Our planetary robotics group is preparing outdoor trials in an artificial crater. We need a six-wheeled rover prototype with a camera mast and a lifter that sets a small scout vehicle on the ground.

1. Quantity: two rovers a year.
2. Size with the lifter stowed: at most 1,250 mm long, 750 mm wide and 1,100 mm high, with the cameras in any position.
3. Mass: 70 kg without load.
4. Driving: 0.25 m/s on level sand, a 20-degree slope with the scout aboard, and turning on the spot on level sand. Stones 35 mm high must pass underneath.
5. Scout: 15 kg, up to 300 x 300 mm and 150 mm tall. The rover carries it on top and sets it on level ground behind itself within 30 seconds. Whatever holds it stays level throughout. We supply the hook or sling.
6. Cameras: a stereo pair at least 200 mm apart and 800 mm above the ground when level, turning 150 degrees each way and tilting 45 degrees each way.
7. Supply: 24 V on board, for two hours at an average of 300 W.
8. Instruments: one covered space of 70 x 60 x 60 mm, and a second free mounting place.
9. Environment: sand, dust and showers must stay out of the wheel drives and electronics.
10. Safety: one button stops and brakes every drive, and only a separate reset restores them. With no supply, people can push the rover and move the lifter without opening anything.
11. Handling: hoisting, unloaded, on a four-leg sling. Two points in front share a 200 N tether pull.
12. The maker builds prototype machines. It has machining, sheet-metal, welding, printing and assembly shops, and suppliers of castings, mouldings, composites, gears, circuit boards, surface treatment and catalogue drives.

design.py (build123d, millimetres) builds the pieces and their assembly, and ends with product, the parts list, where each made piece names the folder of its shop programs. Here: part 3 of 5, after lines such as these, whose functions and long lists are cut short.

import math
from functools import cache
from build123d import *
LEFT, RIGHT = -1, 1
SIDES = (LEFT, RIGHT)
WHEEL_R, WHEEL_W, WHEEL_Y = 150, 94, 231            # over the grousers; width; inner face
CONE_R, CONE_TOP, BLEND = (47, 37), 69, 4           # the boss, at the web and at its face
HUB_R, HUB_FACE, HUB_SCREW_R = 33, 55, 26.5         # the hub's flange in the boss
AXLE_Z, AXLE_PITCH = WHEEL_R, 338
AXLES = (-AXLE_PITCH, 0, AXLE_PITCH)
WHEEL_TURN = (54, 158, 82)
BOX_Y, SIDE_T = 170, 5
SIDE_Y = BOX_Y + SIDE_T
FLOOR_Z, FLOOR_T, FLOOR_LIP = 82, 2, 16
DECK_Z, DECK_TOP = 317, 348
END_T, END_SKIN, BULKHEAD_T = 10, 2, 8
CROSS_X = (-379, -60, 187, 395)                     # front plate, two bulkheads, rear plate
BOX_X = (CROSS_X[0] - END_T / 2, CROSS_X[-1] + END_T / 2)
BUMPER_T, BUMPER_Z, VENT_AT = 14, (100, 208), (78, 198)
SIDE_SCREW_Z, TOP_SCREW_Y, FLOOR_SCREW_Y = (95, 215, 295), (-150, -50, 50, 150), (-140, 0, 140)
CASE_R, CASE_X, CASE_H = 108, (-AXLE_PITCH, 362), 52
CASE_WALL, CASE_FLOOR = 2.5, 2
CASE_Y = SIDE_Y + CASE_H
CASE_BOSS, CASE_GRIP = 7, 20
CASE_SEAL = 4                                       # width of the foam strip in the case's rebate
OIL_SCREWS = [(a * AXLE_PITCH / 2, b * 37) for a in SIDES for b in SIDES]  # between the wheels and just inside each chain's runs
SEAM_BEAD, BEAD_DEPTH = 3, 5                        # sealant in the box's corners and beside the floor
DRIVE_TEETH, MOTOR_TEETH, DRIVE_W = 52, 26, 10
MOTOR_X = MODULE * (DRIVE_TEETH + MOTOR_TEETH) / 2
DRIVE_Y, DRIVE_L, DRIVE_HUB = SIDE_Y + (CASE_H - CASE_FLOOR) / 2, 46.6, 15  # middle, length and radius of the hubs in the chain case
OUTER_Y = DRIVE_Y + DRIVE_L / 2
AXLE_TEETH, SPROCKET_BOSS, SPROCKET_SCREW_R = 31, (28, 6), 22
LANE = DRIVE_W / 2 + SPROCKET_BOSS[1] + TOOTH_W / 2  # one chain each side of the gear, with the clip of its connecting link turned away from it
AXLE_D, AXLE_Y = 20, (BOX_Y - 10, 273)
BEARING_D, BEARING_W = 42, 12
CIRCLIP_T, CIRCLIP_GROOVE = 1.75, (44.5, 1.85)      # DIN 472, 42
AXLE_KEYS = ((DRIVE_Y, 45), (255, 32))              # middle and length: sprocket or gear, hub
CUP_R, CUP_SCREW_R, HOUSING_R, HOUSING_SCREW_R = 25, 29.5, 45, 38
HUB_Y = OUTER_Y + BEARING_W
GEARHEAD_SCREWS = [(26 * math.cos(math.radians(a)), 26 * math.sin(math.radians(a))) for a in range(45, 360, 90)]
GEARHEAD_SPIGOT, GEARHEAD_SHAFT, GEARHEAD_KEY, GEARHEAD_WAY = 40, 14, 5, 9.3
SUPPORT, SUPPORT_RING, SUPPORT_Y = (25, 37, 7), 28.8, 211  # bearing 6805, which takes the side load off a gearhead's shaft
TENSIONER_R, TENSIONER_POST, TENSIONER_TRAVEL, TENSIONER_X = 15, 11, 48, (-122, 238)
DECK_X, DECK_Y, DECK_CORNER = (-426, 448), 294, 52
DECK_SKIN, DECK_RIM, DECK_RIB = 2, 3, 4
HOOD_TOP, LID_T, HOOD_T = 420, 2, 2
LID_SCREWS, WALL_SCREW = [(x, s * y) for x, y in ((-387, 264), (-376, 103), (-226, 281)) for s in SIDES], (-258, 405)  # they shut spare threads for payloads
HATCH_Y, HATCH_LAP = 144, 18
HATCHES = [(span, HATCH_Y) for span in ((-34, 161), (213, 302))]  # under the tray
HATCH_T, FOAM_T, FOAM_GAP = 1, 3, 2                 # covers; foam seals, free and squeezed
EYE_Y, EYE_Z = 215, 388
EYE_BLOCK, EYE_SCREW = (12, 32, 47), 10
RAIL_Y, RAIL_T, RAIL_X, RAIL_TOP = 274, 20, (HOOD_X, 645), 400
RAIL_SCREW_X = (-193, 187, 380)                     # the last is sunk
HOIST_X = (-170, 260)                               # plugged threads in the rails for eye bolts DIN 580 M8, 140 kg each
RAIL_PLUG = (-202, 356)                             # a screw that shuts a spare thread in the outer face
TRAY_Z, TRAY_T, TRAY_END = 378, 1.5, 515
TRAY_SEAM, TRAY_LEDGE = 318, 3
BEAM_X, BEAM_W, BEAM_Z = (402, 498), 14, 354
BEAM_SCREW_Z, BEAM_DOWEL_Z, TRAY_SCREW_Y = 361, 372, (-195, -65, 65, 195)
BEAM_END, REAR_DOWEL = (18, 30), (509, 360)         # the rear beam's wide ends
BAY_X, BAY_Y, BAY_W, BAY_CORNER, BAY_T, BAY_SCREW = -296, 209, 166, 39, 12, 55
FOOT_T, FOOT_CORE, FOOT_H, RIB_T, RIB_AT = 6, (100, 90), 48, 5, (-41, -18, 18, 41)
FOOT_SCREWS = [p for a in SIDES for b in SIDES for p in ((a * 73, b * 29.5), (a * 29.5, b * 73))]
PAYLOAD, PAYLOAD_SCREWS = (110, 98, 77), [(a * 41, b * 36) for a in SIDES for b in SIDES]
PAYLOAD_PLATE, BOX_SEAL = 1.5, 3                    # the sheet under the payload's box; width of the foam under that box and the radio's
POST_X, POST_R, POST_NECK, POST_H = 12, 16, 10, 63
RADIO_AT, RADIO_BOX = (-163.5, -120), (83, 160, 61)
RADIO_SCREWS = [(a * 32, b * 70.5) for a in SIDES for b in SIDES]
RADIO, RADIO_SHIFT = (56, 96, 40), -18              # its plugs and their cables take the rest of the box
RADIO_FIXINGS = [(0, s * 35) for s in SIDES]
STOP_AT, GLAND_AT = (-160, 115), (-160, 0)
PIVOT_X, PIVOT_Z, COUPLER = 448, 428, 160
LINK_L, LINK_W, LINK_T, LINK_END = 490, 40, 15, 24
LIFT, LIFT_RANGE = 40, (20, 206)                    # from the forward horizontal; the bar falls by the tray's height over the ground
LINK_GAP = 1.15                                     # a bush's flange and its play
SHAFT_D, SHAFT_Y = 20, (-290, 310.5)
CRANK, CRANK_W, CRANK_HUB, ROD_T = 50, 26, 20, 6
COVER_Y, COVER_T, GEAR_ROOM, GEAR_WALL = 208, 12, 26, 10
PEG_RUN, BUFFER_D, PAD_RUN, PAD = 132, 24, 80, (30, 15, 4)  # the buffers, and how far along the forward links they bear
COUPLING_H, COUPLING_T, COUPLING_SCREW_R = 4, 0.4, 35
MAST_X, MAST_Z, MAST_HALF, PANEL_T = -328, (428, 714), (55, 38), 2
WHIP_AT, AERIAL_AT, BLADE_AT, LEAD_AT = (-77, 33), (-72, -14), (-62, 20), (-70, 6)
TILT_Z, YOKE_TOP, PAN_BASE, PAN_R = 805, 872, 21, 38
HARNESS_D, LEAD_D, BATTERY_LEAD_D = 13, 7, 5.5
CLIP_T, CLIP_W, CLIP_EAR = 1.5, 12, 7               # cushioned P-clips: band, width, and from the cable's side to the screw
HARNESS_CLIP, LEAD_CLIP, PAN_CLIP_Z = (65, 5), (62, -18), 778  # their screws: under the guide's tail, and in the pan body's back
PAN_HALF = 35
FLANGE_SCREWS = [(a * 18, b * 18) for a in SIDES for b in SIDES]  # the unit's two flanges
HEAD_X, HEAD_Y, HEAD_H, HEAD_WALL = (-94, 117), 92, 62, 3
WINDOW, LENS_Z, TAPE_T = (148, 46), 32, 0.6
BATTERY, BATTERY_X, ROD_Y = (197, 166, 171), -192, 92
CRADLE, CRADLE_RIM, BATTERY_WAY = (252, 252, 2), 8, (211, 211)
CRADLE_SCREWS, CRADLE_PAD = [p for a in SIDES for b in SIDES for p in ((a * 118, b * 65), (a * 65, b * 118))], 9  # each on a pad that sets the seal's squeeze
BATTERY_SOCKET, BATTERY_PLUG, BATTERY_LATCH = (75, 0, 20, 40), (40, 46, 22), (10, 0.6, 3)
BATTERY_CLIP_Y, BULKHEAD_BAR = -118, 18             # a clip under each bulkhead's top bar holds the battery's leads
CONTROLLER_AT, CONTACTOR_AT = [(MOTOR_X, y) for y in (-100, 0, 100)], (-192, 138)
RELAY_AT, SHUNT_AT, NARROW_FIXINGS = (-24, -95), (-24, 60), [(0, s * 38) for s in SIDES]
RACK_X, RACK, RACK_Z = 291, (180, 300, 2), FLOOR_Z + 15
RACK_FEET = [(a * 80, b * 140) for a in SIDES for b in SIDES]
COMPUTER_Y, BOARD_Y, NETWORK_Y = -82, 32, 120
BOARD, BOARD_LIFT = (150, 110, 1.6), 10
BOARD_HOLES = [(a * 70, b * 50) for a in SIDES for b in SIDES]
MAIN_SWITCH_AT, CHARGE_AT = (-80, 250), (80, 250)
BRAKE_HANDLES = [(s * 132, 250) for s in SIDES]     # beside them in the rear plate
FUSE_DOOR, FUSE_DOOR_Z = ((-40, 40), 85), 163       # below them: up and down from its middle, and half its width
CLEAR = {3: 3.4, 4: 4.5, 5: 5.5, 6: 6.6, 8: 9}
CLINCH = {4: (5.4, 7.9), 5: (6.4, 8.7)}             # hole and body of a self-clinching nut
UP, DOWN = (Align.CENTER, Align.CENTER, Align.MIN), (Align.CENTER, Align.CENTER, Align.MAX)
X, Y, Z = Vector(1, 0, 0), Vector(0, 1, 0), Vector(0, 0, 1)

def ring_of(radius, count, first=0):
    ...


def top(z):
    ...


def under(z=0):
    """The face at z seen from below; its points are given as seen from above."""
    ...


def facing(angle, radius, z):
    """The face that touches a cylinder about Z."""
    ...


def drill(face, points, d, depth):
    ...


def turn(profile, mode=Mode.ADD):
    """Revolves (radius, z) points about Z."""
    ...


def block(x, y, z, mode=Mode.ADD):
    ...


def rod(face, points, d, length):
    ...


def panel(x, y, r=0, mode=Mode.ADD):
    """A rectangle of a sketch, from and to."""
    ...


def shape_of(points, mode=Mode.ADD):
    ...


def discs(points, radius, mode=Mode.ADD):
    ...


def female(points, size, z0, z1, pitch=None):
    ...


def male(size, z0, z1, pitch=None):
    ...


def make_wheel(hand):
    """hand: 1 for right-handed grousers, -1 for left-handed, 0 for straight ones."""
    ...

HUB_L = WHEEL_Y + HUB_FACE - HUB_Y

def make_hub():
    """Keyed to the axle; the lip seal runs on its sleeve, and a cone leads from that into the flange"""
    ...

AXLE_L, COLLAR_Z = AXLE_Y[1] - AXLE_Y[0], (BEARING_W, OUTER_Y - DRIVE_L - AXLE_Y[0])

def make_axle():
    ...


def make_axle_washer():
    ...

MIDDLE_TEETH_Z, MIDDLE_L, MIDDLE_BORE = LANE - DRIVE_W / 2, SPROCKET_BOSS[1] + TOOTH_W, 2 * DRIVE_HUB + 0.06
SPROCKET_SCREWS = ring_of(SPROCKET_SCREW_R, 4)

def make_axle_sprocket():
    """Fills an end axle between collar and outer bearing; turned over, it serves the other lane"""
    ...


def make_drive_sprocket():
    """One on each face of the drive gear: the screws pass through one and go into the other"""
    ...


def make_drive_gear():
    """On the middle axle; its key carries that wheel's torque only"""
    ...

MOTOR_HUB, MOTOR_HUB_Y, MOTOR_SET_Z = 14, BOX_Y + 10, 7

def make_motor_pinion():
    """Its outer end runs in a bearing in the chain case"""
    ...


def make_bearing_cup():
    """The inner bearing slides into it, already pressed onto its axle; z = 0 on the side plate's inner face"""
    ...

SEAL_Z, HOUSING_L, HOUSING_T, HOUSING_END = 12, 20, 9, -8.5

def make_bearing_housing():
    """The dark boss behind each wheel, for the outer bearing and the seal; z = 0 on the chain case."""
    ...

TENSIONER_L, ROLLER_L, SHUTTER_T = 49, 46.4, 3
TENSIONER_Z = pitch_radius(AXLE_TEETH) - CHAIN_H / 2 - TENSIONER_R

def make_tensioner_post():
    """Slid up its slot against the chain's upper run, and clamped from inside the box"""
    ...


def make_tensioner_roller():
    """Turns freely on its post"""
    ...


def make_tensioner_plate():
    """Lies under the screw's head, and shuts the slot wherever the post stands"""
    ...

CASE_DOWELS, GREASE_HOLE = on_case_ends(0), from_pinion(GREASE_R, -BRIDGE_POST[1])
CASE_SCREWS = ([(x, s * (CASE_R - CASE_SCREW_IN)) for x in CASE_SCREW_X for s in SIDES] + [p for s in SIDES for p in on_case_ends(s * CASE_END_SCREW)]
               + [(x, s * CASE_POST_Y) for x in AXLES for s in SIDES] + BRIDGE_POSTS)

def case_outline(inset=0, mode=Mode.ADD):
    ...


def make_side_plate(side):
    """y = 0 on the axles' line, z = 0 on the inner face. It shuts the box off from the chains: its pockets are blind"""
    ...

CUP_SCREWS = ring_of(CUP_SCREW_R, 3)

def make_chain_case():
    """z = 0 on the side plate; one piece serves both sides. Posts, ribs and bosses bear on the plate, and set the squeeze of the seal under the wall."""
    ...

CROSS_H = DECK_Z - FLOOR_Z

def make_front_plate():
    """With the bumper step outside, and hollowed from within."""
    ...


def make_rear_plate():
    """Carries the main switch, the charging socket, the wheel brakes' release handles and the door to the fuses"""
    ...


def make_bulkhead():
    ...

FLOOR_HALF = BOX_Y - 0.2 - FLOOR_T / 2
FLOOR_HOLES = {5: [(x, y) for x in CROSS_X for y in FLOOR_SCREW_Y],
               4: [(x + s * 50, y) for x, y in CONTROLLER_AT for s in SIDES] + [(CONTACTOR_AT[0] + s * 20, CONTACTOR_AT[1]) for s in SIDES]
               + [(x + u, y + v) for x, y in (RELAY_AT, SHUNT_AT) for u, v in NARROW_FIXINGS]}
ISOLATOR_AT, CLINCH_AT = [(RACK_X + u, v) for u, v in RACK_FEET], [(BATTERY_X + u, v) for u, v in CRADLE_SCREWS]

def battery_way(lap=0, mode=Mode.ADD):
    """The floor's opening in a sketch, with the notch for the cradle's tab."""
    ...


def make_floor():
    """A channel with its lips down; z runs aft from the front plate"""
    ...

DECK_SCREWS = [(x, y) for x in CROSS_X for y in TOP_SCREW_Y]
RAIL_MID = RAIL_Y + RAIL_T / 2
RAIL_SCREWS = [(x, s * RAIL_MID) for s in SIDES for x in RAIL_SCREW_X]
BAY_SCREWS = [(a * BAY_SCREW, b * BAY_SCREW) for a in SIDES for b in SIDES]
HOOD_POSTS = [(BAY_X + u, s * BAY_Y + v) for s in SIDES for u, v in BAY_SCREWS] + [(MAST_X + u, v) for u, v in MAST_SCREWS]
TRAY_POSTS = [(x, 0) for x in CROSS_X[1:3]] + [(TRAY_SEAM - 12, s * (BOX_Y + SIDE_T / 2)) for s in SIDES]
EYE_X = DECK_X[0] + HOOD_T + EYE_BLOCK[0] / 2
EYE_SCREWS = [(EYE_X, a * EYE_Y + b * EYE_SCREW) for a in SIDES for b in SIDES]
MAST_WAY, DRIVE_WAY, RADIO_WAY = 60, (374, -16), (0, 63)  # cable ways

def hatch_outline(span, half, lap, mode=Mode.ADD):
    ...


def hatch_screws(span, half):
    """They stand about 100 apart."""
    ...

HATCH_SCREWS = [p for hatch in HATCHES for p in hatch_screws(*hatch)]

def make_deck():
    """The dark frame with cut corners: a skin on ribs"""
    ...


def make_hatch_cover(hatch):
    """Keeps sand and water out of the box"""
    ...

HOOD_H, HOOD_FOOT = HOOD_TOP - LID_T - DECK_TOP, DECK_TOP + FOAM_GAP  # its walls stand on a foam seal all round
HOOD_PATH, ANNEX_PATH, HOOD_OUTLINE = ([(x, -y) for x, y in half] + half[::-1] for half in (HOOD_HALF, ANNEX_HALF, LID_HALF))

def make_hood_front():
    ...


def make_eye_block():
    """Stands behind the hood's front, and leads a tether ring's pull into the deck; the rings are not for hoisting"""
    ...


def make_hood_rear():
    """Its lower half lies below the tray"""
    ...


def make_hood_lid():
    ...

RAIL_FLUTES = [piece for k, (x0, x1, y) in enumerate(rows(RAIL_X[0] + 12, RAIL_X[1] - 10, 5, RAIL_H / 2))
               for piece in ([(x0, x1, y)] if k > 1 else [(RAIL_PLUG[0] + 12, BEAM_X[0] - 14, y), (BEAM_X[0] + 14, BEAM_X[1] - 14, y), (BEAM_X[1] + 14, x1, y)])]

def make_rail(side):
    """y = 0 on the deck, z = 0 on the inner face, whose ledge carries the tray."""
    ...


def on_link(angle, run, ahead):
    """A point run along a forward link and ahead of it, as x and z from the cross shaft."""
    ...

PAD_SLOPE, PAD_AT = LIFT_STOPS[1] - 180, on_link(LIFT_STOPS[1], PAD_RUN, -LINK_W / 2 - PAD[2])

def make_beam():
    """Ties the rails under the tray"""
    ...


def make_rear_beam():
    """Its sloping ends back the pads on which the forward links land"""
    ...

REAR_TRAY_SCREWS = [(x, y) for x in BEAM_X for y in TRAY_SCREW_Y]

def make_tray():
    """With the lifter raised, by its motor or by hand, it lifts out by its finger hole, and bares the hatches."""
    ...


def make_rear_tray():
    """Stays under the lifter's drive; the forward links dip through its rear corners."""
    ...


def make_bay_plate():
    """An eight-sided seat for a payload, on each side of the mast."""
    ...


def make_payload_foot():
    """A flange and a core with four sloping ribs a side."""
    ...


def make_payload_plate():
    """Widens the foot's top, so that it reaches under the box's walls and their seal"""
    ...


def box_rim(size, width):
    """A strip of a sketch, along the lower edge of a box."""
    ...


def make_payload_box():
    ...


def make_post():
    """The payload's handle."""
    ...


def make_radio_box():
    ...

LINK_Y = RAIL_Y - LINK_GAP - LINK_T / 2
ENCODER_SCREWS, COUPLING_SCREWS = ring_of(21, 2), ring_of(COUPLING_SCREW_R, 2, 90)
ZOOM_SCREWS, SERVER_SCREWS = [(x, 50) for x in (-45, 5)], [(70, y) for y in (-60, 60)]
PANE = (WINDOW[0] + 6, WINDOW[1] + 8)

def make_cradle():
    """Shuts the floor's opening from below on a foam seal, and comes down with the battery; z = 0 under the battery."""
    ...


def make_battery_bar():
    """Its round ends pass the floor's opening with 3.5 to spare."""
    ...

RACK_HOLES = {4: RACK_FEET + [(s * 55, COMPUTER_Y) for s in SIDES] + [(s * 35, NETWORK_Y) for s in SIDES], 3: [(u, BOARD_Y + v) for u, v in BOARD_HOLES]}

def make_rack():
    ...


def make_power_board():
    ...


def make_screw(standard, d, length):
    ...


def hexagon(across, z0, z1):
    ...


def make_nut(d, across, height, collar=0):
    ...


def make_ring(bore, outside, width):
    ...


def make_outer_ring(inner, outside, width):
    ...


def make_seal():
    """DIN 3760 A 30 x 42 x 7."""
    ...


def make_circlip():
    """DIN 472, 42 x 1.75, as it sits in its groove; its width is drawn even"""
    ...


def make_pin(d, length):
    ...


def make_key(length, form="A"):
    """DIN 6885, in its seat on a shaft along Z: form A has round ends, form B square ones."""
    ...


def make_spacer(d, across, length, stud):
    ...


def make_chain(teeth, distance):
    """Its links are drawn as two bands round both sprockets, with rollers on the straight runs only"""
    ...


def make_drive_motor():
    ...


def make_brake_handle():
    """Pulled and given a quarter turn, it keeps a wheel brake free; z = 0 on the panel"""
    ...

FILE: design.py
def make_motor_shaft():
    with BuildPart() as shaft:
        rod(top(-20), [(0, 0)], GEARHEAD_SHAFT, 55)
        rod(top(-20), [(0, 0)], 20, 4)
        with BuildSketch(Plane((4, 0, 21), Z, X)):
            SlotOverall(22, GEARHEAD_KEY)
        extrude(amount=GEARHEAD_KEY)
    return shaft.part


def make_encoder():
    with BuildPart() as encoder:
        Cylinder(29, 30, align=UP)
        drill(top(30), [(0, 0)], 26.2, 30)
        drill(under(), ENCODER_SCREWS, 3, 8)
    return encoder.part


def make_stator_coupling():
    """A leaf that holds the encoder against turning and lets it follow the shaft; its bends are drawn sharp"""
    leaf, knee = COUPLING_T, COUPLING_SCREW_R - 4
    with BuildSketch(top(COUPLING_H)) as ring:
        Circle(25)
        Rectangle(10, 2 * knee)
        Circle(17, mode=Mode.SUBTRACT)
    with BuildPart() as coupling:
        extrude(ring.sketch, -leaf)
        for s in SIDES:
            block((-5, 5), (s * (knee - leaf), s * knee), (0, COUPLING_H))
            block((-5, 5), (s * knee, s * (COUPLING_SCREW_R + 3)), (0, leaf))
        drill(top(COUPLING_H), ENCODER_SCREWS + COUPLING_SCREWS, CLEAR[3], COUPLING_H)
    return coupling.part


def make_encoder_hub():
    with BuildPart() as hub:
        turn([(SHAFT_D / 2, 0), (13, 0), (13, 31), (16, 31), (16, 39), (SHAFT_D / 2, 39)])
        drill(Plane((16, 0, 35), Y, X), [(0, 0)], 4, 8)
    return hub.part


def make_pan_base():
    with BuildPart() as base:
        turn([(0, 0), (PAN_R, 0), (PAN_R, PAN_BASE), (20, PAN_BASE), (20, 13), (0, 13)])
        drill(under(), FLANGE_SCREWS, 5, 11)
    return base.part


def make_pan_body():
    """z = 0 on the tilt axis."""
    low = MAST_Z[1] + PAN_BASE + 0.5 - TILT_Z
    with BuildPart() as body:
        block((-PAN_HALF, PAN_HALF), (-38, 38), (low, 42))
        fillet(body.edges().filter_by(Axis.Y).group_by(Axis.Z)[-1], 8)
        rod(under(low), [(0, 0)], 40, 8.5)
        rod(Plane((0, 48, 0), X, -Y), [(0, 0)], 12, 96)
        block((-PAN_HALF, PAN_HALF), (-47, -38), (low, -42))
        drill(Plane((PAN_HALF, 0, PAN_CLIP_Z - TILT_Z), Y, X), [(0, 0)], 4, 9)
    return body.part


def make_tilt_yoke():
    with BuildPart() as yoke:
        with BuildSketch(Plane.XZ):
            Circle(36)
            panel((-36, 36), (0, YOKE_TOP - TILT_Z))
        extrude(amount=49, both=True)
        block((-40, 40), (-38.5, 38.5), (-40, YOKE_TOP - TILT_Z - 11), Mode.SUBTRACT)
        drill(top(YOKE_TOP - TILT_Z), FLANGE_SCREWS, 5, 11)
        for s in SIDES:
            cheek = Plane((0, s * 49, 0), X, s * Y)
            drill(cheek, [(0, 0)], 12, 11)
            drill(cheek, ring_of(22, 6, 30) + ring_of(31, 6), 5.5, 4)
        block((-20, 20), (-49.5, -49), (37, 60))    # rating plate
    return yoke.part


def make_elbow_plug():
    with BuildPart() as plug:
        Cylinder(9, 18, align=UP)
        rod(Plane((0, 0, 9.5), Y, X), [(0, 0)], 16, 28)
    return plug.part


def make_unit(size, screws, thread, plugs=()):
    """A cased unit that is screwed from below, with terminal blocks (x, y, length, width) on top."""
    with BuildPart() as unit:
        with BuildSketch():
            RectangleRounded(*size[:2], 5)
        extrude(amount=size[2])
        for x, y, a, b in plugs:
            block((x - a / 2, x + a / 2), (y - b / 2, y + b / 2), (size[2], size[2] + 8))
        if screws:
            drill(under(), screws, thread, 10)
    return unit.part


RADIO_PLUGS = {"network": (-10, 19, 14, 22), "supply": (12, 19, 9, 18), **{f"aerial {k}": (14 * (k - 1), 33, 9, 18) for k in range(3)}}  # x, z, across, length


def make_radio():
    """With its RJ45, supply and three SMA plugs in place."""
    with BuildPart() as radio:
        add(make_unit(RADIO, RADIO_FIXINGS, 4))
        for x, z, across, length in RADIO_PLUGS.values():
            rod(Plane((x, RADIO[1] / 2, z), X, Y), [(0, 0)], across, length)
    return radio.part


def make_turned(profile, holes=(), d=0, depth=0):
    with BuildPart() as part:
        turn(profile)
        if holes:
            drill(top(depth), holes, d, depth)
    return part.part


def make_eye():
    with BuildPart() as eye:
        turn([(0, -12), (3, -12), (3, 0), (7, 0), (7, 2), (4, 4), (0, 4)])
        with Locations(Pos(0, 0, 17) * Rot(90, 0, 0)):
            Torus(14, 2.2)
    return eye.part


def make_gland(d, across, height, bore):
    with BuildPart() as gland:
        hexagon(across, 0, 3.5)
        turn([(0, -8), (d / 2, -8), (d / 2, 5.5), (across / 2, 5.5), (across / 2, height - 4), (d / 2 - 1, height), (0, height)])
        drill(top(height), [(0, 0)], bore, height + 8)
    return gland.part


def make_grommet(bore, hole, wall, barb=2):
    r, lip = hole / 2, hole / 2 + 2
    return make_turned([(bore / 2, -wall - 1.5), (r + barb - 1, -wall - 1.5), (r + barb, -wall), (r, -wall), (r, 0), (lip, 0), (lip, 1.5), (bore / 2, 1.5)])


def make_clinch_nut(size):
    hole, body = (d / 2 for d in CLINCH[size])
    return make_turned([(size / 2, -0.9), (hole, -0.9), (hole, 0), (body, 0), (body, 2), (size / 2, 2)])


def make_pad():
    with BuildPart() as pad:
        Box(*PAD, align=UP)
    return pad.part


def make_vent():
    with BuildPart() as vent:
        hexagon(10, 0, 3)
        turn([(0, -7), (3, -7), (3, 3), (4.5, 3), (4, 4.5), (0, 4.5)])
    return vent.part


def make_hatch_seal(hatch):
    with BuildSketch() as frame:
        hatch_outline(*hatch, HATCH_LAP)
        hatch_outline(*hatch, 2, Mode.SUBTRACT)
        discs(hatch_screws(*hatch), CLEAR[4] / 2, Mode.SUBTRACT)
    with BuildPart() as seal:
        extrude(frame.sketch, FOAM_T)
    return seal.part


def make_hood_seal():
    """A closed ring under both of the hood's walls, trimmed round the eye blocks"""
    with BuildSketch() as ring:
        shape_of(HOOD_OUTLINE)
        add(offset(ring.sketch, -8, kind=Kind.INTERSECTION, mode=Mode.PRIVATE), mode=Mode.SUBTRACT)
        with Locations(*[(EYE_X, s * EYE_Y) for s in SIDES]):
            Rectangle(*EYE_BLOCK[:2], mode=Mode.SUBTRACT)
    with BuildPart() as seal:
        extrude(ring.sketch, FOAM_T)
    return seal.part


def make_box_seal(size):
    with BuildSketch() as ring:
        box_rim(size, BOX_SEAL)
    with BuildPart() as seal:
        extrude(ring.sketch, FOAM_T)
    return seal.part


def make_case_seal():
    with BuildSketch() as ring:
        case_outline()
        case_outline(CASE_SEAL, Mode.SUBTRACT)
    with BuildPart() as seal:
        extrude(ring.sketch, FOAM_T)
    return seal.part


def make_cradle_seal():
    with BuildSketch() as frame:
        RectangleRounded(*CRADLE[:2], 10)
        battery_way(0.5, Mode.SUBTRACT)
        discs(CRADLE_SCREWS, CRADLE_PAD / 2 + 0.5, Mode.SUBTRACT)
    with BuildPart() as seal:
        extrude(frame.sketch, FOAM_T)
    return seal.part


def make_sealant():
    """Fills the gap between the floor's folds and the side plates, and runs round the inside of both end plates"""
    with BuildSketch(Plane.YZ.offset(BOX_X[0])) as gaps:
        for s in SIDES:
            panel((s * (BOX_Y - 1.5 * FLOOR_T), s * BOX_Y), (FLOOR_Z - BEAD_DEPTH, FLOOR_Z))
        panel([s * (FLOOR_HALF + FLOOR_T / 2) for s in SIDES], (0, FLOOR_Z), 2 * FLOOR_T, Mode.SUBTRACT)
    with BuildPart() as bead:
        extrude(gaps.sketch, BOX_X[1] - BOX_X[0])
        for end, s in zip(BOX_X, SIDES):
            x, toe = end - s * END_T, end - s * (END_T + SEAM_BEAD)
            with BuildSketch(Plane.XZ) as sill:
                shape_of([(x, FLOOR_Z), (toe, FLOOR_Z), (x, FLOOR_Z + SEAM_BEAD)])
            extrude(sill.sketch, BOX_Y, both=True)
            with BuildSketch(top(FLOOR_Z)) as uprights:
                for side in SIDES:
                    shape_of([(x, side * BOX_Y), (toe, side * BOX_Y), (x, side * (BOX_Y - SEAM_BEAD))])
            extrude(uprights.sketch, CROSS_H, dir=Z)
    return bead.part


def clip_eye(d):
    """The middle of a P-clip's cable, from its screw."""
    return Vector(d / 2 + CLIP_EAR, 0, d / 2 + CLIP_T)


def make_cable_clip(d):
    """z = 0 on the face that it is screwed to; the cable runs along y. Band and cushion are drawn as one"""
    eye = clip_eye(d)
    with BuildSketch(Plane.XZ) as band:
        discs([(eye.X, eye.Z)], eye.Z)
        panel((-5, eye.X), (0, CLIP_T))
        discs([(eye.X, eye.Z)], d / 2, Mode.SUBTRACT)
    with BuildPart() as clip:
        extrude(band.sketch, CLIP_W / 2, both=True)
        drill(top(CLIP_T), [(0, 0)], CLEAR[4], CLIP_T)
    return clip.part


def make_battery():
    """Its socket has a notch at each end for the plug's latches"""
    (x, y, a, b), (width, barb, z) = BATTERY_SOCKET, BATTERY_LATCH
    with BuildPart() as battery:
        with BuildSketch():
            RectangleRounded(*BATTERY[:2], 5)
        extrude(amount=BATTERY[2])
        block((x - a / 2, x + a / 2), (y - b / 2, y + b / 2), (BATTERY[2], BATTERY[2] + 8))
        for s in SIDES:
            block((x - width / 2 - 1, x + width / 2 + 1), (y + s * (b / 2 - barb), y + s * b / 2), (BATTERY[2], BATTERY[2] + z), Mode.SUBTRACT)
    return battery.part


def make_battery_plug():
    """Angled; it sits over the pack's socket, and two arms latch it there"""
    (width, barb, z), end = BATTERY_LATCH, BATTERY_SOCKET[3] / 2
    with BuildPart() as plug:
        with BuildSketch():
            RectangleRounded(*BATTERY_PLUG[:2], 3)
        extrude(amount=BATTERY_PLUG[2])
        Box(*BATTERY_SOCKET[2:], 8, align=UP, mode=Mode.SUBTRACT)
        for s in SIDES:
            block((-width / 2 - 1, width / 2 + 1), (s * (end - 1), s * BATTERY_PLUG[1] / 2), (0, 18), Mode.SUBTRACT)
            with BuildSketch(Plane.YZ) as arm:
                shape_of([(s * y, h) for y, h in ((end, 0.5), (end + 2, 0.5), (end + 2, 18), (end, 18), (end, z), (end - barb, z))])
            extrude(arm.sketch, width / 2, both=True)
    return plug.part


def make_grease_nipple():
    """DIN 3405, funnel type: it stands 3 high, and passes under the wheel's rim"""
    with BuildPart() as nipple:
        hexagon(7, 0, 3)
        rod(under(), [(0, 0)], 6, 6)
        turn([(0, 1), (2.5, 3), (0, 3)], Mode.SUBTRACT)
    return nipple.part


def make_edge_guard():
    """On an edge that runs along x; y goes into the sheet."""
    with BuildPart() as guard:
        block((-18, 18), (-1.5, 5), (-1.2, PANEL_T + 1.2))
        fillet(guard.edges().filter_by(Axis.X).group_by(Axis.Y)[0], 1.4)
        block((-18, 18), (0, 5), (0, PANEL_T), Mode.SUBTRACT)
    return guard.part


def make_blade():
    with BuildPart() as blade:
        with BuildSketch():
            RectangleRounded(7, 24, 3)
        extrude(amount=80)
        rod(under(), [(0, 0)], 6, 10)
    return blade.part


def make_window_tape():
    with BuildPart() as tape:
        with BuildSketch():
            RectangleRounded(*PANE, 8)
            RectangleRounded(*WINDOW, 8, mode=Mode.SUBTRACT)
        extrude(amount=TAPE_T)
    return tape.part


def make_imu():
    with BuildPart() as imu:
        block((-35, 35), (-20, 20), (0, 3))
        block((-24, 24), (-20, 20), (3, 19))
        rod(top(19), [(0, 0)], 8, 6)
        drill(top(3), [(-30, 0), (30, 0)], CLEAR[3], 3)
    return imu.part


def make_zoom_camera():
    with BuildPart() as camera:
        block((-60, 25), (-24, 24), (0, 54))
        rod(Plane((-60, 0, LENS_Z - HEAD_WALL), Y, -X), [(0, 0)], 38, 24)
        drill(under(), [(x, 0) for x, _ in ZOOM_SCREWS], 3, 10)
    return camera.part


# ================================================================ the pieces and where they stand
AL, AL_SHEET, AL_STRONG, STAINLESS, STEEL = "aluminium 6061-T6", "aluminium 5052-H32", "aluminium 7075-T6", "stainless steel 303", "steel C45"
SHAFT_STEEL, GEAR_STEEL, MILD_STEEL = "stainless steel 420", "alloy steel 42CrMo4", "mild steel S235"
BRIGHT, WHITE, DARK, BLACK, BLUE = "aluminium", "white paint", "#3c4548 paint", "black paint", "#1490d0 paint"
PIECES, PLACES, BODIES = {}, {}, {}


def at(x, y, z, axis=Z, x_dir=None):
    return Plane((x, y, z), x_dir or (Y if abs(axis.X) > 0.9 else X), axis).location


def outward(side, x, y, z=AXLE_Z, turned=0):
    """On one side, y from the middle, with z pointing outward; turned from aft toward up."""
    return at(x, side * y, z, side * Y) * Rot(0, 0, -side * turned)


def flipped(place):
    return place * Rot(180, 0, 0)


def over(place, points, z, flip=False):
    return [flipped(place * Pos(x, y, z)) if flip else place * Pos(x, y, z) for x, y in points]


def piece(name, shape, places, body="frame", **facts):
    """body: one for all copies, or a list that shares the copies out in their order."""
    PIECES[name], PLACES[name] = facts, (shape, places)
    bodies = [body] if isinstance(body, str) else body
    for k in range(len(places)):
        BODIES.setdefault(bodies[k * len(bodies) // len(places)], []).append(f"{name}-{k + 1}")


def made(name, shape, places, body="frame", material=AL, finish=BRIGHT, **facts):
    piece(name, shape, places, body, folder=name.lower().replace("-", "_").replace(" ", "_"), material=material, finish=finish, **facts)


def bought(name, what, shape, places, body="frame", **facts):
    piece(name, shape, places, body, bought=what, **facts)


def screws(name, standard, d, length, places, body="frame"):
    bought(name, f"{standard} M{d}x{length}", make_screw(standard, d, length), places, body, finish="stainless steel")


def placed(name):
    shape, places = PLACES[name]
    return [place * shape for place in places]


WHEELS = [f"{side} {which} wheel" for side in ("left", "right") for which in ("front", "middle", "rear")]
MOTORS, REAR_LINKS = ["left motor", "right motor"], ["left rear link", "right rear link"]
SIDE_PLATES, HATCH_NAMES = ["Left side plate", "Right side plate"], ["Middle hatch", "Rear hatch"]
CAP, BUTTON, SUNK, GRUB = "ISO4762", "ISO7380", "ISO10642", "ISO4026"
DRIVE_MOTOR = ("servo gearmotor 24 V 150 W, 32 Nm and 37 rpm out of its planetary gearbox 80:1, with encoder of 500 lines and spring brake "
               "with cable hand release and release switch")
LIFT_MOTOR = ("servo gearmotor 24 V 60 W, 44 Nm and 9 rpm out of its planetary gearbox 320:1, with encoder of 500 lines, spring brake "
              "with hand release, and hand wheel on its rear shaft")
FOAM, DIE_CUT = dict(material="foam", finish="black rubber"), "self-adhesive closed-cell EPDM foam 3 thick, die-cut"
PAN_TILT = "servo pan-tilt unit 70 mm 24 V, two brushless motors with strain wave gears 100:1, brakes, encoders and CAN drivers"


def axles(y):
    return [outward(s, x, y) for s in SIDES for x in AXLES]

def clinched(name, places, sheet, length, grip=0):
    """M4 button screws in nuts that are clinched behind a sheet; places: on its outer face."""
    bought(f"{name} nut", "CLINCH M4", make_clinch_nut(4), [flipped(p * Pos(0, 0, -sheet)) for p in places])
    screws(f"{name} screw, thread lock", BUTTON, 4, length, [p * Pos(0, 0, grip) for p in places])


def clipped(name, d, places, length, body="frame"):
    bought(f"{name} clip", f"cushioned P-clip DIN 3016, {d:g} x {CLIP_W}", make_cable_clip(d), places, body, material="stainless steel 304", finish="stainless steel")
    screws(f"{name} clip screw, thread lock", BUTTON, 4, length, [p * Pos(0, 0, CLIP_T) for p in places], body)


def meshing(direction, turned, teeth, other):
    """The angle of a gear with other teeth that stands in this direction from one that is turned so."""
    return direction + 180 + 180 / other + (direction - turned) * teeth / other


def lay_out_chassis():
    cross = lambda x, way: at(x, 0, FLOOR_Z, way * X, way * Y)
    made("Floor", make_floor(), [at(BOX_X[0], 0, FLOOR_Z, X)], material=AL_SHEET)
    made("Front plate", make_front_plate(), [cross(CROSS_X[0], -1)], finish="#8f9698 paint")
    made("Bulkhead", make_bulkhead(), [cross(x, 1) for x in CROSS_X[1:3]])
    made("Rear plate", make_rear_plate(), [cross(CROSS_X[3], 1)], finish="#8f9698 paint")
    bought("Vent", "membrane vent plug M6", make_vent(), [at(BOX_X[0] - BUMPER_T, *VENT_AT, -X)], material=STAINLESS, finish="stainless steel", threads=male(6, 0, -7))
    for s, name in zip(SIDES, SIDE_PLATES):
        made(name, make_side_plate(s), [at(0, s * BOX_Y, AXLE_Z, -Y)])
    screws("Floor screw, thread lock", BUTTON, 5, 10, over(Pos(), FLOOR_HOLES[5], FLOOR_Z - FLOOR_T, True))
    screws("Side screw, thread lock", BUTTON, 5, 12, [outward(s, x, SIDE_Y, z) for s in SIDES for x in CROSS_X for z in SIDE_SCREW_Z])
    bought("Floor nut", "CLINCH M5", make_clinch_nut(5), over(Pos(), CLINCH_AT, FLOOR_Z))
    cases = [outward(s, 0, SIDE_Y) for s in SIDES]
    made("Chain case", make_chain_case(), cases)
    bought("Case seal", f"self-adhesive closed-cell NBR foam strip {CASE_SEAL}x{FOAM_T}, oil-proof", make_case_seal(), cases, **FOAM)
    screws("Case screw, thread lock", CAP, 4, 25, [p for c in cases for p in over(c, CASE_SCREWS, CASE_GRIP)])
    bought("Case dowel", "ISO2338 5x12", make_pin(5, 12), [p for c in cases for p in over(c, CASE_DOWELS, -SIDE_T)])
    clinched("Oil hole", [p for c in cases for p in over(c, OIL_SCREWS, CASE_H)], CASE_FLOOR, 6)
    bought("Grease nipple", "grease nipple DIN 3405 A M6x1", make_grease_nipple(), [c * Pos(*GREASE_HOLE, CASE_H) for c in cases], material=STAINLESS,
           finish="stainless steel", threads=male(6, 0, -6))
    bought("Floor sealant", "polyurethane seam sealant, laid as a bead", make_sealant(), [Pos()], material="rubber", finish="grey rubber")


def support_bearing(name, places, body):
    bought(f"{name} bearing cone", "BEARING 6805", make_ring(SUPPORT[0], SUPPORT_RING, SUPPORT[2]), places, body)
    bought(f"{name} bearing race", "BEARING 6805", make_outer_ring(SUPPORT_RING, *SUPPORT[1:]), places)


def lay_out_wheels():
    cups = [outward(s, x, BOX_Y) for s in SIDES for x in AXLES]
    made("Bearing cup", make_bearing_cup(), cups)
    screws("Cup screw", CAP, 4, 10, [p for c in cups for p in over(c, CUP_SCREWS, -5, True)])
    made("Bearing housing", make_bearing_housing(), axles(CASE_Y), finish=BLACK)
    screws("Housing screw, thread lock", BUTTON, 4, 10, [p for h in axles(CASE_Y) for p in over(h, ring_of(HOUSING_SCREW_R, 4), -CASE_FLOOR, True)])
    for name, y in (("Inner", AXLE_Y[0]), ("Outer", OUTER_Y)):
        bought(f"{name} bearing cone", "BEARING 6004", make_ring(AXLE_D, 27, BEARING_W), axles(y), WHEELS)
        bought(f"{name} bearing race", "BEARING 6004", make_outer_ring(27, BEARING_D, BEARING_W), axles(y))
    bought("Bearing circlip", "circlip DIN 472 42x1.75", make_circlip(), axles(OUTER_Y - CIRCLIP_T), material="spring steel", finish="blackened steel", flexible=True)
    bought("Lip seal", "shaft seal DIN 3760 A 30x42x7", make_seal(), axles(CASE_Y + SEAL_Z), material="rubber NBR", finish="black rubber", grams=8)
    made("Axle", make_axle(), axles(AXLE_Y[0]), WHEELS, STAINLESS, "stainless steel", threads=female([(0, 0)], 8, AXLE_L, AXLE_L - 15))
    for name, (y, length) in zip(("Sprocket key", "Hub key"), AXLE_KEYS):
        bought(name, f"key DIN 6885 A 6x6x{length}", make_key(length), axles(y), WHEELS, material=STEEL, finish="steel")
    steel = dict(material=GEAR_STEEL, finish="blackened steel")
    ends = [at(AXLES[k], s * (DRIVE_Y - way * DRIVE_L / 2), AXLE_Z, way * s * Y) for s in SIDES for k, way in ((0, -1), (2, 1))]
    made("Axle sprocket", make_axle_sprocket(), ends, [WHEELS[k] for k in (0, 2, 3, 5)], AL_STRONG)
    middles = [outward(s, 0, DRIVE_Y) for s in SIDES]
    made("Drive gear", make_drive_gear(), [m * Pos(0, 0, -DRIVE_L / 2) for m in middles], WHEELS[1::3], **steel)
    made("Drive sprocket", make_drive_sprocket(), [p * Pos(0, 0, DRIVE_W / 2) for m in middles for p in (flipped(m), m * Rot(0, 0, 45))], WHEELS[1::3], AL_STRONG)
    screws("Sprocket screw, thread lock", CAP, 6, 30, [p for m in middles for p in over(m, SPROCKET_SCREWS, -DRIVE_W / 2 - MIDDLE_L, True)], WHEELS[1::3])
    motors = [outward(s, MOTOR_X, BOX_Y, turned=180 * (s == RIGHT)) for s in SIDES]
    shafts = [outward(s, MOTOR_X, BOX_Y, turned=meshing(0, WHEEL_TURN[1], DRIVE_TEETH, MOTOR_TEETH)) for s in SIDES]
    bought("Drive motor", DRIVE_MOTOR, make_drive_motor(), motors, finish=BLACK, material="aluminium", grams=2100, threads=female(GEARHEAD_SCREWS, 5, 0, -11))
    bought("Drive motor shaft", DRIVE_MOTOR, make_motor_shaft(), shafts, MOTORS, finish="steel", material="steel", grams=70)
    screws("Motor screw, thread lock", BUTTON, 5, 12, [p for m in motors for p in over(m, GEARHEAD_SCREWS, SIDE_T)])
    pinions = [p * Pos(0, 0, MOTOR_HUB_Y - BOX_Y) for p in shafts]
    made("Motor pinion", make_motor_pinion(), pinions, MOTORS, **steel)
    screws("Pinion set screw, thread lock", GRUB, 5, 6, [p * facing(180, GEARHEAD_SHAFT / 2 + 6, MOTOR_SET_Z).location for p in pinions], MOTORS)
    support_bearing("Motor", [outward(s, MOTOR_X, SUPPORT_Y) for s in SIDES], MOTORS)
    bought("Wheel chain", "roller chain 06B-1, 102 links", make_chain((AXLE_TEETH, AXLE_TEETH), AXLE_PITCH),
           [outward(s, x, DRIVE_Y + lane) for s in SIDES for x, lane in ((-AXLE_PITCH, -LANE), (0, LANE))], material="steel", finish="blackened steel", grams=400)
    tensioners = [outward(s, x, SIDE_Y, AXLE_Z + TENSIONER_Z) for s in SIDES for x in TENSIONER_X]
    made("Tensioner post", make_tensioner_post(), tensioners)
    made("Tensioner roller", make_tensioner_roller(), [t * Pos(0, 0, 0.3) for t in tensioners], material="acetal (POM)", finish="white plastic")
    made("Tensioner plate", make_tensioner_plate(), [flipped(t * Pos(0, 0, -SIDE_T)) for t in tensioners])
    screws("Tensioner screw", CAP, 8, 20, [flipped(t * Pos(0, 0, -SIDE_T - SHUTTER_T)) for t in tensioners])
    made("Hub", make_hub(), axles(HUB_Y), WHEELS, AL_STRONG)
    made("Axle washer", make_axle_washer(), axles(HUB_Y + HUB_L - 12), WHEELS, STAINLESS, "stainless steel")
    screws("Axle screw, thread lock", CAP, 8, 16, axles(HUB_Y + HUB_L - 9), WHEELS)
    rims = axles(WHEEL_Y)
    for name, hand, which in (("Right-hand wheel", 1, (0, 5)), ("Straight wheel", 0, (1, 4)), ("Left-hand wheel", -1, (2, 3))):
        made(name, make_wheel(hand), [rims[k] for k in which], [WHEELS[k] for k in which])
    screws("Wheel screw, thread lock", CAP, 6, 20, [p for r in rims for p in over(r, ring_of(HUB_SCREW_R, 4), CONE_TOP - 5)], WHEELS)
    for name, (shape, places) in PLACES.items():
        for k, place in enumerate(places):
            for n, wheel in enumerate(WHEELS):
                if f"{name}-{k + 1}" in BODIES[wheel]:
                    centre = Pos(AXLES[n % 3], 0, AXLE_Z)
                    places[k] = centre * Rot(0, -WHEEL_TURN[n % 3], 0) * centre.inverse() * place


def unit(name, what, size, fixings, thread, places, grams, finish, body="frame", plugs=()):
    bought(name, what, make_unit(size, fixings, thread, plugs), places, body, finish=finish, material="aluminium", grams=grams,
           **({"threads": female(fixings, thread, 0, 10)} if fixings else {}))


BOARD_AT = Pos(RACK_X, BOARD_Y, RACK_Z + RACK[2] + BOARD_LIFT)
BATTERY_Z = FLOOR_Z - FLOOR_T - FOAM_GAP
PLUG_AT = Pos(BATTERY_X + BATTERY_SOCKET[0], BATTERY_SOCKET[1], BATTERY_Z + BATTERY[2])
BATTERY_CLIPS = [at(x, BATTERY_CLIP_Y, DECK_Z - BULKHEAD_BAR, -Z, Y) for x in CROSS_X[1:3]]


def lay_out_electrics():
    pair = lambda d: [(-d, 0), (d, 0)]
    base, rack = Pos(BATTERY_X, 0, BATTERY_Z), Pos(RACK_X, 0, RACK_Z)
    made("Battery cradle", make_cradle(), [base])
    bought("Cradle seal", DIE_CUT, make_cradle_seal(), [base], **FOAM)
    screws("Cradle screw, thread lock", BUTTON, 5, 10, over(base, CRADLE_SCREWS, -CRADLE[2], True))
    bought("Battery", "LiFePO4 battery 25.6 V 30 Ah with protection board, thermistor, 30 A fuse and keyed touch-proof socket", make_battery(), [base],
           finish="black plastic", material="aluminium", grams=6200)
    bought("Battery plug", "keyed latching plug, 2-pole 50 A, touch-proof", make_battery_plug(), [PLUG_AT], material="PA6", finish="grey plastic", grams=40)
    clipped("Battery lead", 2 * BATTERY_LEAD_D, BATTERY_CLIPS, 10)
    bought("Battery rod, thread lock", "ROD M6x185", make_screw("ROD", 6, 185), over(base, [(0, s * ROD_Y) for s in SIDES], 184))
    made("Battery bar", make_battery_bar(), [base * Pos(0, 0, BATTERY[2])])
    bought("Battery nut", "ISO7040 M6", make_nut(6, 10, 5.2, 1.8), over(base, [(0, s * ROD_Y) for s in SIDES], BATTERY[2] + 5))
    unit("Motor controller", "servo controller 24 V 10 A, 25 A peak, with safe torque off, separately fed brake output, encoder and switch inputs and CAN", (120, 76, 24),
         pair(50), 4, [Pos(x, y, FLOOR_Z) for x, y in CONTROLLER_AT], 220, BLACK, plugs=[(-48, 0, 12, 50), (48, 0, 12, 60)])
    unit("Contactor", "DC contactor 24 V 60 A with mirror contact, coil 4 W", (56, 40, 50), pair(20), 4, [Pos(*CONTACTOR_AT, FLOOR_Z)], 190, "black plastic",
         plugs=[(s * 15, 0, 10, 10) for s in SIDES])
    unit("Safety relay", "two-channel safety relay 24 V 2 W with monitored reset, two safety contacts of 6 A and a signal contact", (24, 100, 90), NARROW_FIXINGS, 4,
         [Pos(*RELAY_AT, FLOOR_Z)], 190, "yellow plastic", plugs=[(0, s * 32, 20, 26) for s in SIDES])
    unit("Shunt regulator", "shunt regulator for 24 V drives, threshold 30 V, 100 W on a metal floor", (42, 94, 35), NARROW_FIXINGS, 4, [Pos(*SHUNT_AT, FLOOR_Z)], 150,
         BRIGHT, plugs=[(0, -25, 24, 10)])
    screws("Unit screw, thread lock", BUTTON, 4, 8, over(Pos(), FLOOR_HOLES[4], FLOOR_Z - FLOOR_T, True))
    bought("Isolator", "rubber bobbin mount 15x15, M4 inside at both ends", make_turned([(2, 0), (7.5, 0), (7.5, 15), (2, 15), (2, 10), (0, 10), (0, 5), (2, 5)]),
           over(rack, RACK_FEET, -15),
           material="rubber NR", finish="black rubber", grams=6,
           threads=female([(0, 0)], 4, 0, 5) + female([(0, 0)], 4, 15, 10))
    made("Electronics rack", make_rack(), [rack], material=AL_SHEET)
    screws("Rack screw, thread lock", BUTTON, 4, 6, over(Pos(), ISOLATOR_AT, FLOOR_Z - FLOOR_T, True) + over(rack, RACK_FEET, RACK[2]))
    unit("Computer", "fanless box computer 12 V 15 W with CAN, Ethernet, 24 V digital inputs and open-collector outputs", (140, 100, 44), pair(55), 4,
         [rack * Pos(0, COMPUTER_Y, RACK[2])], 650, BRIGHT, plugs=[(-55, 0, 14, 80)])
    unit("Network switch", "Ethernet switch, 5 ports, 12 V 3 W", (96, 50, 26), pair(35), 4, [rack * Pos(0, NETWORK_Y, RACK[2])], 140, BLACK, plugs=[(0, 12, 80, 14)])
    screws("Rack unit screw, thread lock", BUTTON, 4, 8, over(rack, RACK_HOLES[4][4:], 0, True))
    made("Power board", make_power_board(), [BOARD_AT], material="FR4", finish="green")
    bought("Board spacer", "hex spacer M3x10, threaded through", make_spacer(3, 5.5, BOARD_LIFT, 0), over(BOARD_AT, BOARD_HOLES, -BOARD_LIFT), material="brass",
           finish="nickel", threads=female([(0, 0)], 3, BOARD_LIFT, 0))
    screws("Board screw, thread lock", BUTTON, 3, 6, over(rack, RACK_HOLES[3], 0, True) + over(BOARD_AT, BOARD_HOLES, BOARD[2]))
    switch, socket = (at(BOX_X[1], y, z, X) for y, z in (MAIN_SWITCH_AT, CHARGE_AT))
    flange = [(0, -40), (13.5, -40), (13.5, 0), (26, 0), (26, 4)]
    bought("Main switch", "battery isolator switch 24 V 100 A with key", make_turned([*flange, (11, 4), (11, 18), (14, 18), (14, 26), (0, 26)], pair(21), CLEAR[4], 4),
           [switch], material="PA6", finish="red plastic", grams=110)
    bought("Charging socket", "panel socket 2-pole 30 V 30 A, touch-proof", make_turned([*flange, (12, 4), (12, 8), (10, 8), (10, -10), (0, -10)], pair(21), CLEAR[4], 4),
           [socket],
           material="PA6", finish="black plastic", grams=40)
    screws("Panel screw", BUTTON, 4, 12, over(switch, pair(21), 4) + over(socket, pair(21), 4))
    handles = [at(BOX_X[1], y, z, X, Z) for y, z in BRAKE_HANDLES]
    bought("Wheel brake release handle", "turn-to-lock pull cable with T-handle, panel fitting M10x1", make_brake_handle(), handles, material="aluminium",
           finish="yellow paint", grams=45, threads=male(10, 0, -12, 1))
    bought("Release handle nut", "ISO4035 M10x1", make_nut(10, 16, 5), [flipped(p * Pos(0, 0, -END_SKIN)) for p in handles])
    door = at(BOX_X[1], 0, FUSE_DOOR_Z, X, Z)
    bought("Fuse door seal", DIE_CUT, make_hatch_seal(FUSE_DOOR), [door], **FOAM)
    made("Fuse door", make_hatch_cover(FUSE_DOOR), [door * Pos(0, 0, FOAM_GAP)], material=AL_SHEET)
    bought("Fuse door nut", "CLINCH M4", make_clinch_nut(4), over(door, hatch_screws(*FUSE_DOOR), -END_SKIN, True))
    bought("Fuse door screw", "knurled thumb screw DIN 653 M4x8", make_turned([(0, -8), (2, -8), (2, 0), (8, 0), (8, 3.5), (0, 3.5)]),
           over(door, hatch_screws(*FUSE_DOOR), FOAM_GAP + HATCH_T), material=STAINLESS, finish="stainless steel", threads=male(4, 0, -8))


def lay_out_deck():
    lid = Pos(0, 0, HOOD_TOP)
    made("Deck", make_deck(), [Pos(0, 0, DECK_Z)], finish=DARK)
    screws("Deck screw", CAP, 5, 40, over(Pos(), DECK_SCREWS, DECK_TOP))
    deck = Pos(0, 0, DECK_TOP)
    for name, hatch in zip(HATCH_NAMES, HATCHES):
        bought(f"{name} seal", DIE_CUT, make_hatch_seal(hatch), [deck], **FOAM)
        made(f"{name} cover", make_hatch_cover(hatch), [deck * Pos(0, 0, FOAM_GAP)], material=AL_SHEET)
    clinched("Hatch", over(deck, HATCH_SCREWS, 0), DECK_SKIN, 8, FOAM_GAP + HATCH_T)
    bought("Hood seal", "self-adhesive closed-cell EPDM foam strip 8x3", make_hood_seal(), [deck], **FOAM)
    bought("Deck gland", "cable gland M25x1.5 with an insert for four cables", make_gland(25, 29, 24, 16), [deck * Pos(*DRIVE_WAY)], material="PA6", finish="black plastic",
           threads=male(25, 0, -8, 1.5))
    bought("Deck gland nut", "gland nut M25x1.5", make_nut(25, 30, 5), over(deck, [DRIVE_WAY], -DECK_SKIN, True), material="PA6", finish="black plastic",
           threads=female([(0, 0)], 25, 0, 5, 1.5))
    for name, points, length in (("Hood spacer", HOOD_POSTS, HOOD_H), ("Tray spacer", TRAY_POSTS, TRAY_Z - DECK_TOP)):
        bought(name, f"hex spacer M5x{length}, male and female", make_spacer(5, 10, length, 8), over(Pos(), points, DECK_TOP), material=AL, finish=BRIGHT,
               threads=male(5, 0, -8) + female([(0, 0)], 5, length, length - 14))
    hood = dict(material=AL_SHEET, finish="#e2e8e8 paint")
    made("Hood front", make_hood_front(), [Pos(0, 0, HOOD_FOOT)], **hood)
    made("Hood rear", make_hood_rear(), [Pos(0, 0, HOOD_FOOT)], **hood)
    made("Hood lid", make_hood_lid(), [lid * Pos(0, 0, -LID_T)], **hood)
    clinched("Hood", over(lid, LID_SCREWS, 0) + [outward(s, WALL_SCREW[0], DECK_Y, WALL_SCREW[1]) for s in SIDES], HOOD_T, 6)
    eyes = [at(DECK_X[0], s * EYE_Y, EYE_Z, -X, Z) for s in SIDES]
    bought("Ring eye, thread lock", "ring bolt M6x12, eye 24", make_eye(), eyes, material="stainless steel 304", finish="stainless steel", threads=male(6, 0, -12))
    made("Eye block", make_eye_block(), [Pos(EYE_X, s * EYE_Y, DECK_TOP) for s in SIDES])
    screws("Eye block screw", CAP, 5, 55, over(Pos(), EYE_SCREWS, DECK_TOP + EYE_BLOCK[2]))
    stop, gland = lid * Pos(*STOP_AT), lid * Pos(*GLAND_AT)
    bought("Stop button", "emergency stop button 22 mm, latching, two break contacts",
           make_turned([(0, -42), (11, -42), (11, 0), (15, 0), (15, 4), (9, 4), (9, 16), (20, 18), (20, 25), (14, 30), (0, 31)]), [stop],
           material="PA6", finish="red plastic", grams=55, threads=male(22, 0, -14, 1.5))
    reset = outward(RIGHT, BAY_X, DECK_Y, EYE_Z)
    bought("Reset button", "push button 22 mm, flush, one make contact", make_turned([(0, -42), (11, -42), (11, 0), (14.5, 0), (14.5, 6), (11, 7), (0, 7)]), [reset],
           material="PA6", finish="blue plastic", grams=30, threads=male(22, 0, -14, 1.5))
    bought("Stop button nut", "panel nut M22x1.5", make_nut(22, 27, 6), [flipped(p * Pos(0, 0, -HOOD_T)) for p in (stop, reset)], material="PA6", finish="black plastic",
           threads=female([(0, 0)], 22, 0, 6, 1.5))
    bought("Harness gland", "cable gland M20x1.5 for 14 mm", make_gland(20, 24, 26, 14), [gland], material="brass", finish="nickel", grams=35,
           threads=male(20, 0, -8, 1.5))
    bought("Gland nut", "gland nut M20x1.5", make_nut(20, 24, 4), [flipped(gland * Pos(0, 0, -LID_T))], material="brass", finish="nickel",
           threads=female([(0, 0)], 20, 0, 4, 1.5))
    bought("Mast gland", "cable gland M16x1.5 for 7 mm", make_gland(16, 20, 22, 7.2), [lid * Pos(MAST_X, 0)], material="brass", finish="nickel", grams=22,
           threads=male(16, 0, -8, 1.5))
    bought("Mast gland nut", "gland nut M16x1.5", make_nut(16, 20, 4), [flipped(lid * Pos(MAST_X, 0, -LID_T))], material="brass", finish="nickel",
           threads=female([(0, 0)], 16, 0, 4, 1.5))
    bought("Aerial grommet", "rubber grommet 6x9x2", make_grommet(6.2, 9, LID_T), [lid * Pos(MAST_X + LEAD_AT[0], LEAD_AT[1])], material="rubber EPDM",
           finish="black rubber")
    radio = lid * Pos(*RADIO_AT)
    modem = radio * Pos(0, RADIO_SHIFT)
    bought("Radio", "radio modem 12 V 5 W, WLAN and 433 MHz, with Ethernet and three sockets for outside aerials", make_radio(), [modem], material="aluminium", finish=BLACK,
           grams=160, threads=female(RADIO_FIXINGS, 4, 0, 10))
    bought("Radio grommet", "rubber grommet 18x22x2", make_grommet(18, 22, LID_T), [radio * Pos(*RADIO_WAY)], material="rubber EPDM", finish="black rubber")
    bought("Radio box seal", DIE_CUT, make_box_seal(RADIO_BOX), [radio], **FOAM)
    made("Radio box", make_radio_box(), [radio], finish=WHITE)
    screws("Radio screw, thread lock", BUTTON, 4, 10, over(modem, RADIO_FIXINGS, -LID_T, True) + over(radio, RADIO_SCREWS, -LID_T, True))
    bays = [lid * Pos(BAY_X, s * BAY_Y) for s in SIDES]
    made("Bay plate", make_bay_plate(), bays)
    screws("Bay screw", CAP, 5, 20, [p for b in bays for p in over(b, BAY_SCREWS, BAY_T - 6)])
    foot = bays[0] * Pos(0, 0, BAY_T)
    made("Payload foot", make_payload_foot(), [foot], finish=WHITE)
    screws("Foot screw", CAP, 5, 16, over(foot, FOOT_SCREWS, FOOT_T))
    seat = foot * Pos(0, 0, FOOT_H + PAYLOAD_PLATE)
    made("Payload plate", make_payload_plate(), [foot * Pos(0, 0, FOOT_H)], material=AL_SHEET, finish=WHITE)
    bought("Payload seal", DIE_CUT, make_box_seal(PAYLOAD), [seat], **FOAM)
    made("Payload box", make_payload_box(), [seat], finish=WHITE)
    screws("Payload screw", CAP, 4, 12, over(foot, PAYLOAD_SCREWS, FOOT_H - 4, True))
    roof = seat * Pos(POST_X, 0, PAYLOAD[2])
    made("Post", make_post(), [roof])
    screws("Post screw, thread lock", CAP, 6, 16, [flipped(roof * Pos(0, 0, -4))])
    for s, name in zip(SIDES, ("Left rail", "Right rail")):
        made(name, make_rail(s), [at(0, s * RAIL_Y, DECK_TOP, -Y)])
    screws("Rail screw", CAP, 6, 65, over(Pos(), [p for p in RAIL_SCREWS if p[0] != RAIL_SCREW_X[2]], RAIL_TOP))
    screws("Rear rail screw", CAP, 6, 50, over(Pos(), RAIL_SCREWS[2::3], RAIL_TOP - 15))
    screws("Rail face screw, thread lock", CAP, 5, 8, [outward(s, RAIL_PLUG[0], RAIL_Y + RAIL_T - 5, RAIL_PLUG[1]) for s in SIDES])
    screws("Hoisting thread plug", GRUB, 8, 8, over(Pos(), [(x, s * (RAIL_MID + TRAY_LEDGE / 2)) for s in SIDES for x in HOIST_X], RAIL_TOP))
    made("Beam", make_beam(), [at(BEAM_X[0], 0, BEAM_Z, X)])
    made("Rear beam", make_rear_beam(), [at(BEAM_X[1], 0, BEAM_Z, X)])
    screws("Beam screw, thread lock", CAP, 5, 25, [outward(s, x, RAIL_Y + RAIL_T - 5, BEAM_SCREW_Z) for s in SIDES for x in BEAM_X])
    bought("Beam dowel", "ISO2338 4x12", make_pin(4, 12), [outward(s, BEAM_X[0], RAIL_Y - 6, BEAM_DOWEL_Z) for s in SIDES])
    bought("Rear beam dowel", "ISO2338 6x16", make_pin(6, 16), [outward(s, REAR_DOWEL[0], RAIL_Y - 8, REAR_DOWEL[1]) for s in SIDES])
    bought("Stop pad", "polyurethane pad 30x15x4, 90 Shore A", make_pad(), [Pos(PIVOT_X + PAD_AT[0], s * LINK_Y, PIVOT_Z + PAD_AT[1]) * Rot(0, PAD_SLOPE, 0) for s in SIDES],
           material="TPU", finish="black rubber")
    for name, shape in (("Tray", make_tray()), ("Rear tray", make_rear_tray())):
        made(name, shape, [Pos(0, 0, TRAY_Z)], material=AL_SHEET, finish="#7d8284 paint")
    bought("Tray grommet", "rubber grommet 18x22x1.5", make_grommet(18, 22, TRAY_T), [Pos(*DRIVE_WAY, TRAY_Z + TRAY_T)], material="rubber EPDM", finish="black rubber")
    screws("Tray screw, thread lock", BUTTON, 5, 10, over(Pos(), TRAY_POSTS + REAR_TRAY_SCREWS, TRAY_Z + TRAY_T))


GEARBOX = at(PIVOT_X, -COVER_Y - COVER_T, PIVOT_Z, -Y)
SHAFT_TURN = 180 - LIFT
CRANK_AT = (PIVOT_X + on_link(LIFT, 0, CRANK)[0], RAIL_Y + RAIL_T + LINK_T + 2 * LINK_GAP, PIVOT_Z + on_link(LIFT, 0, CRANK)[1])
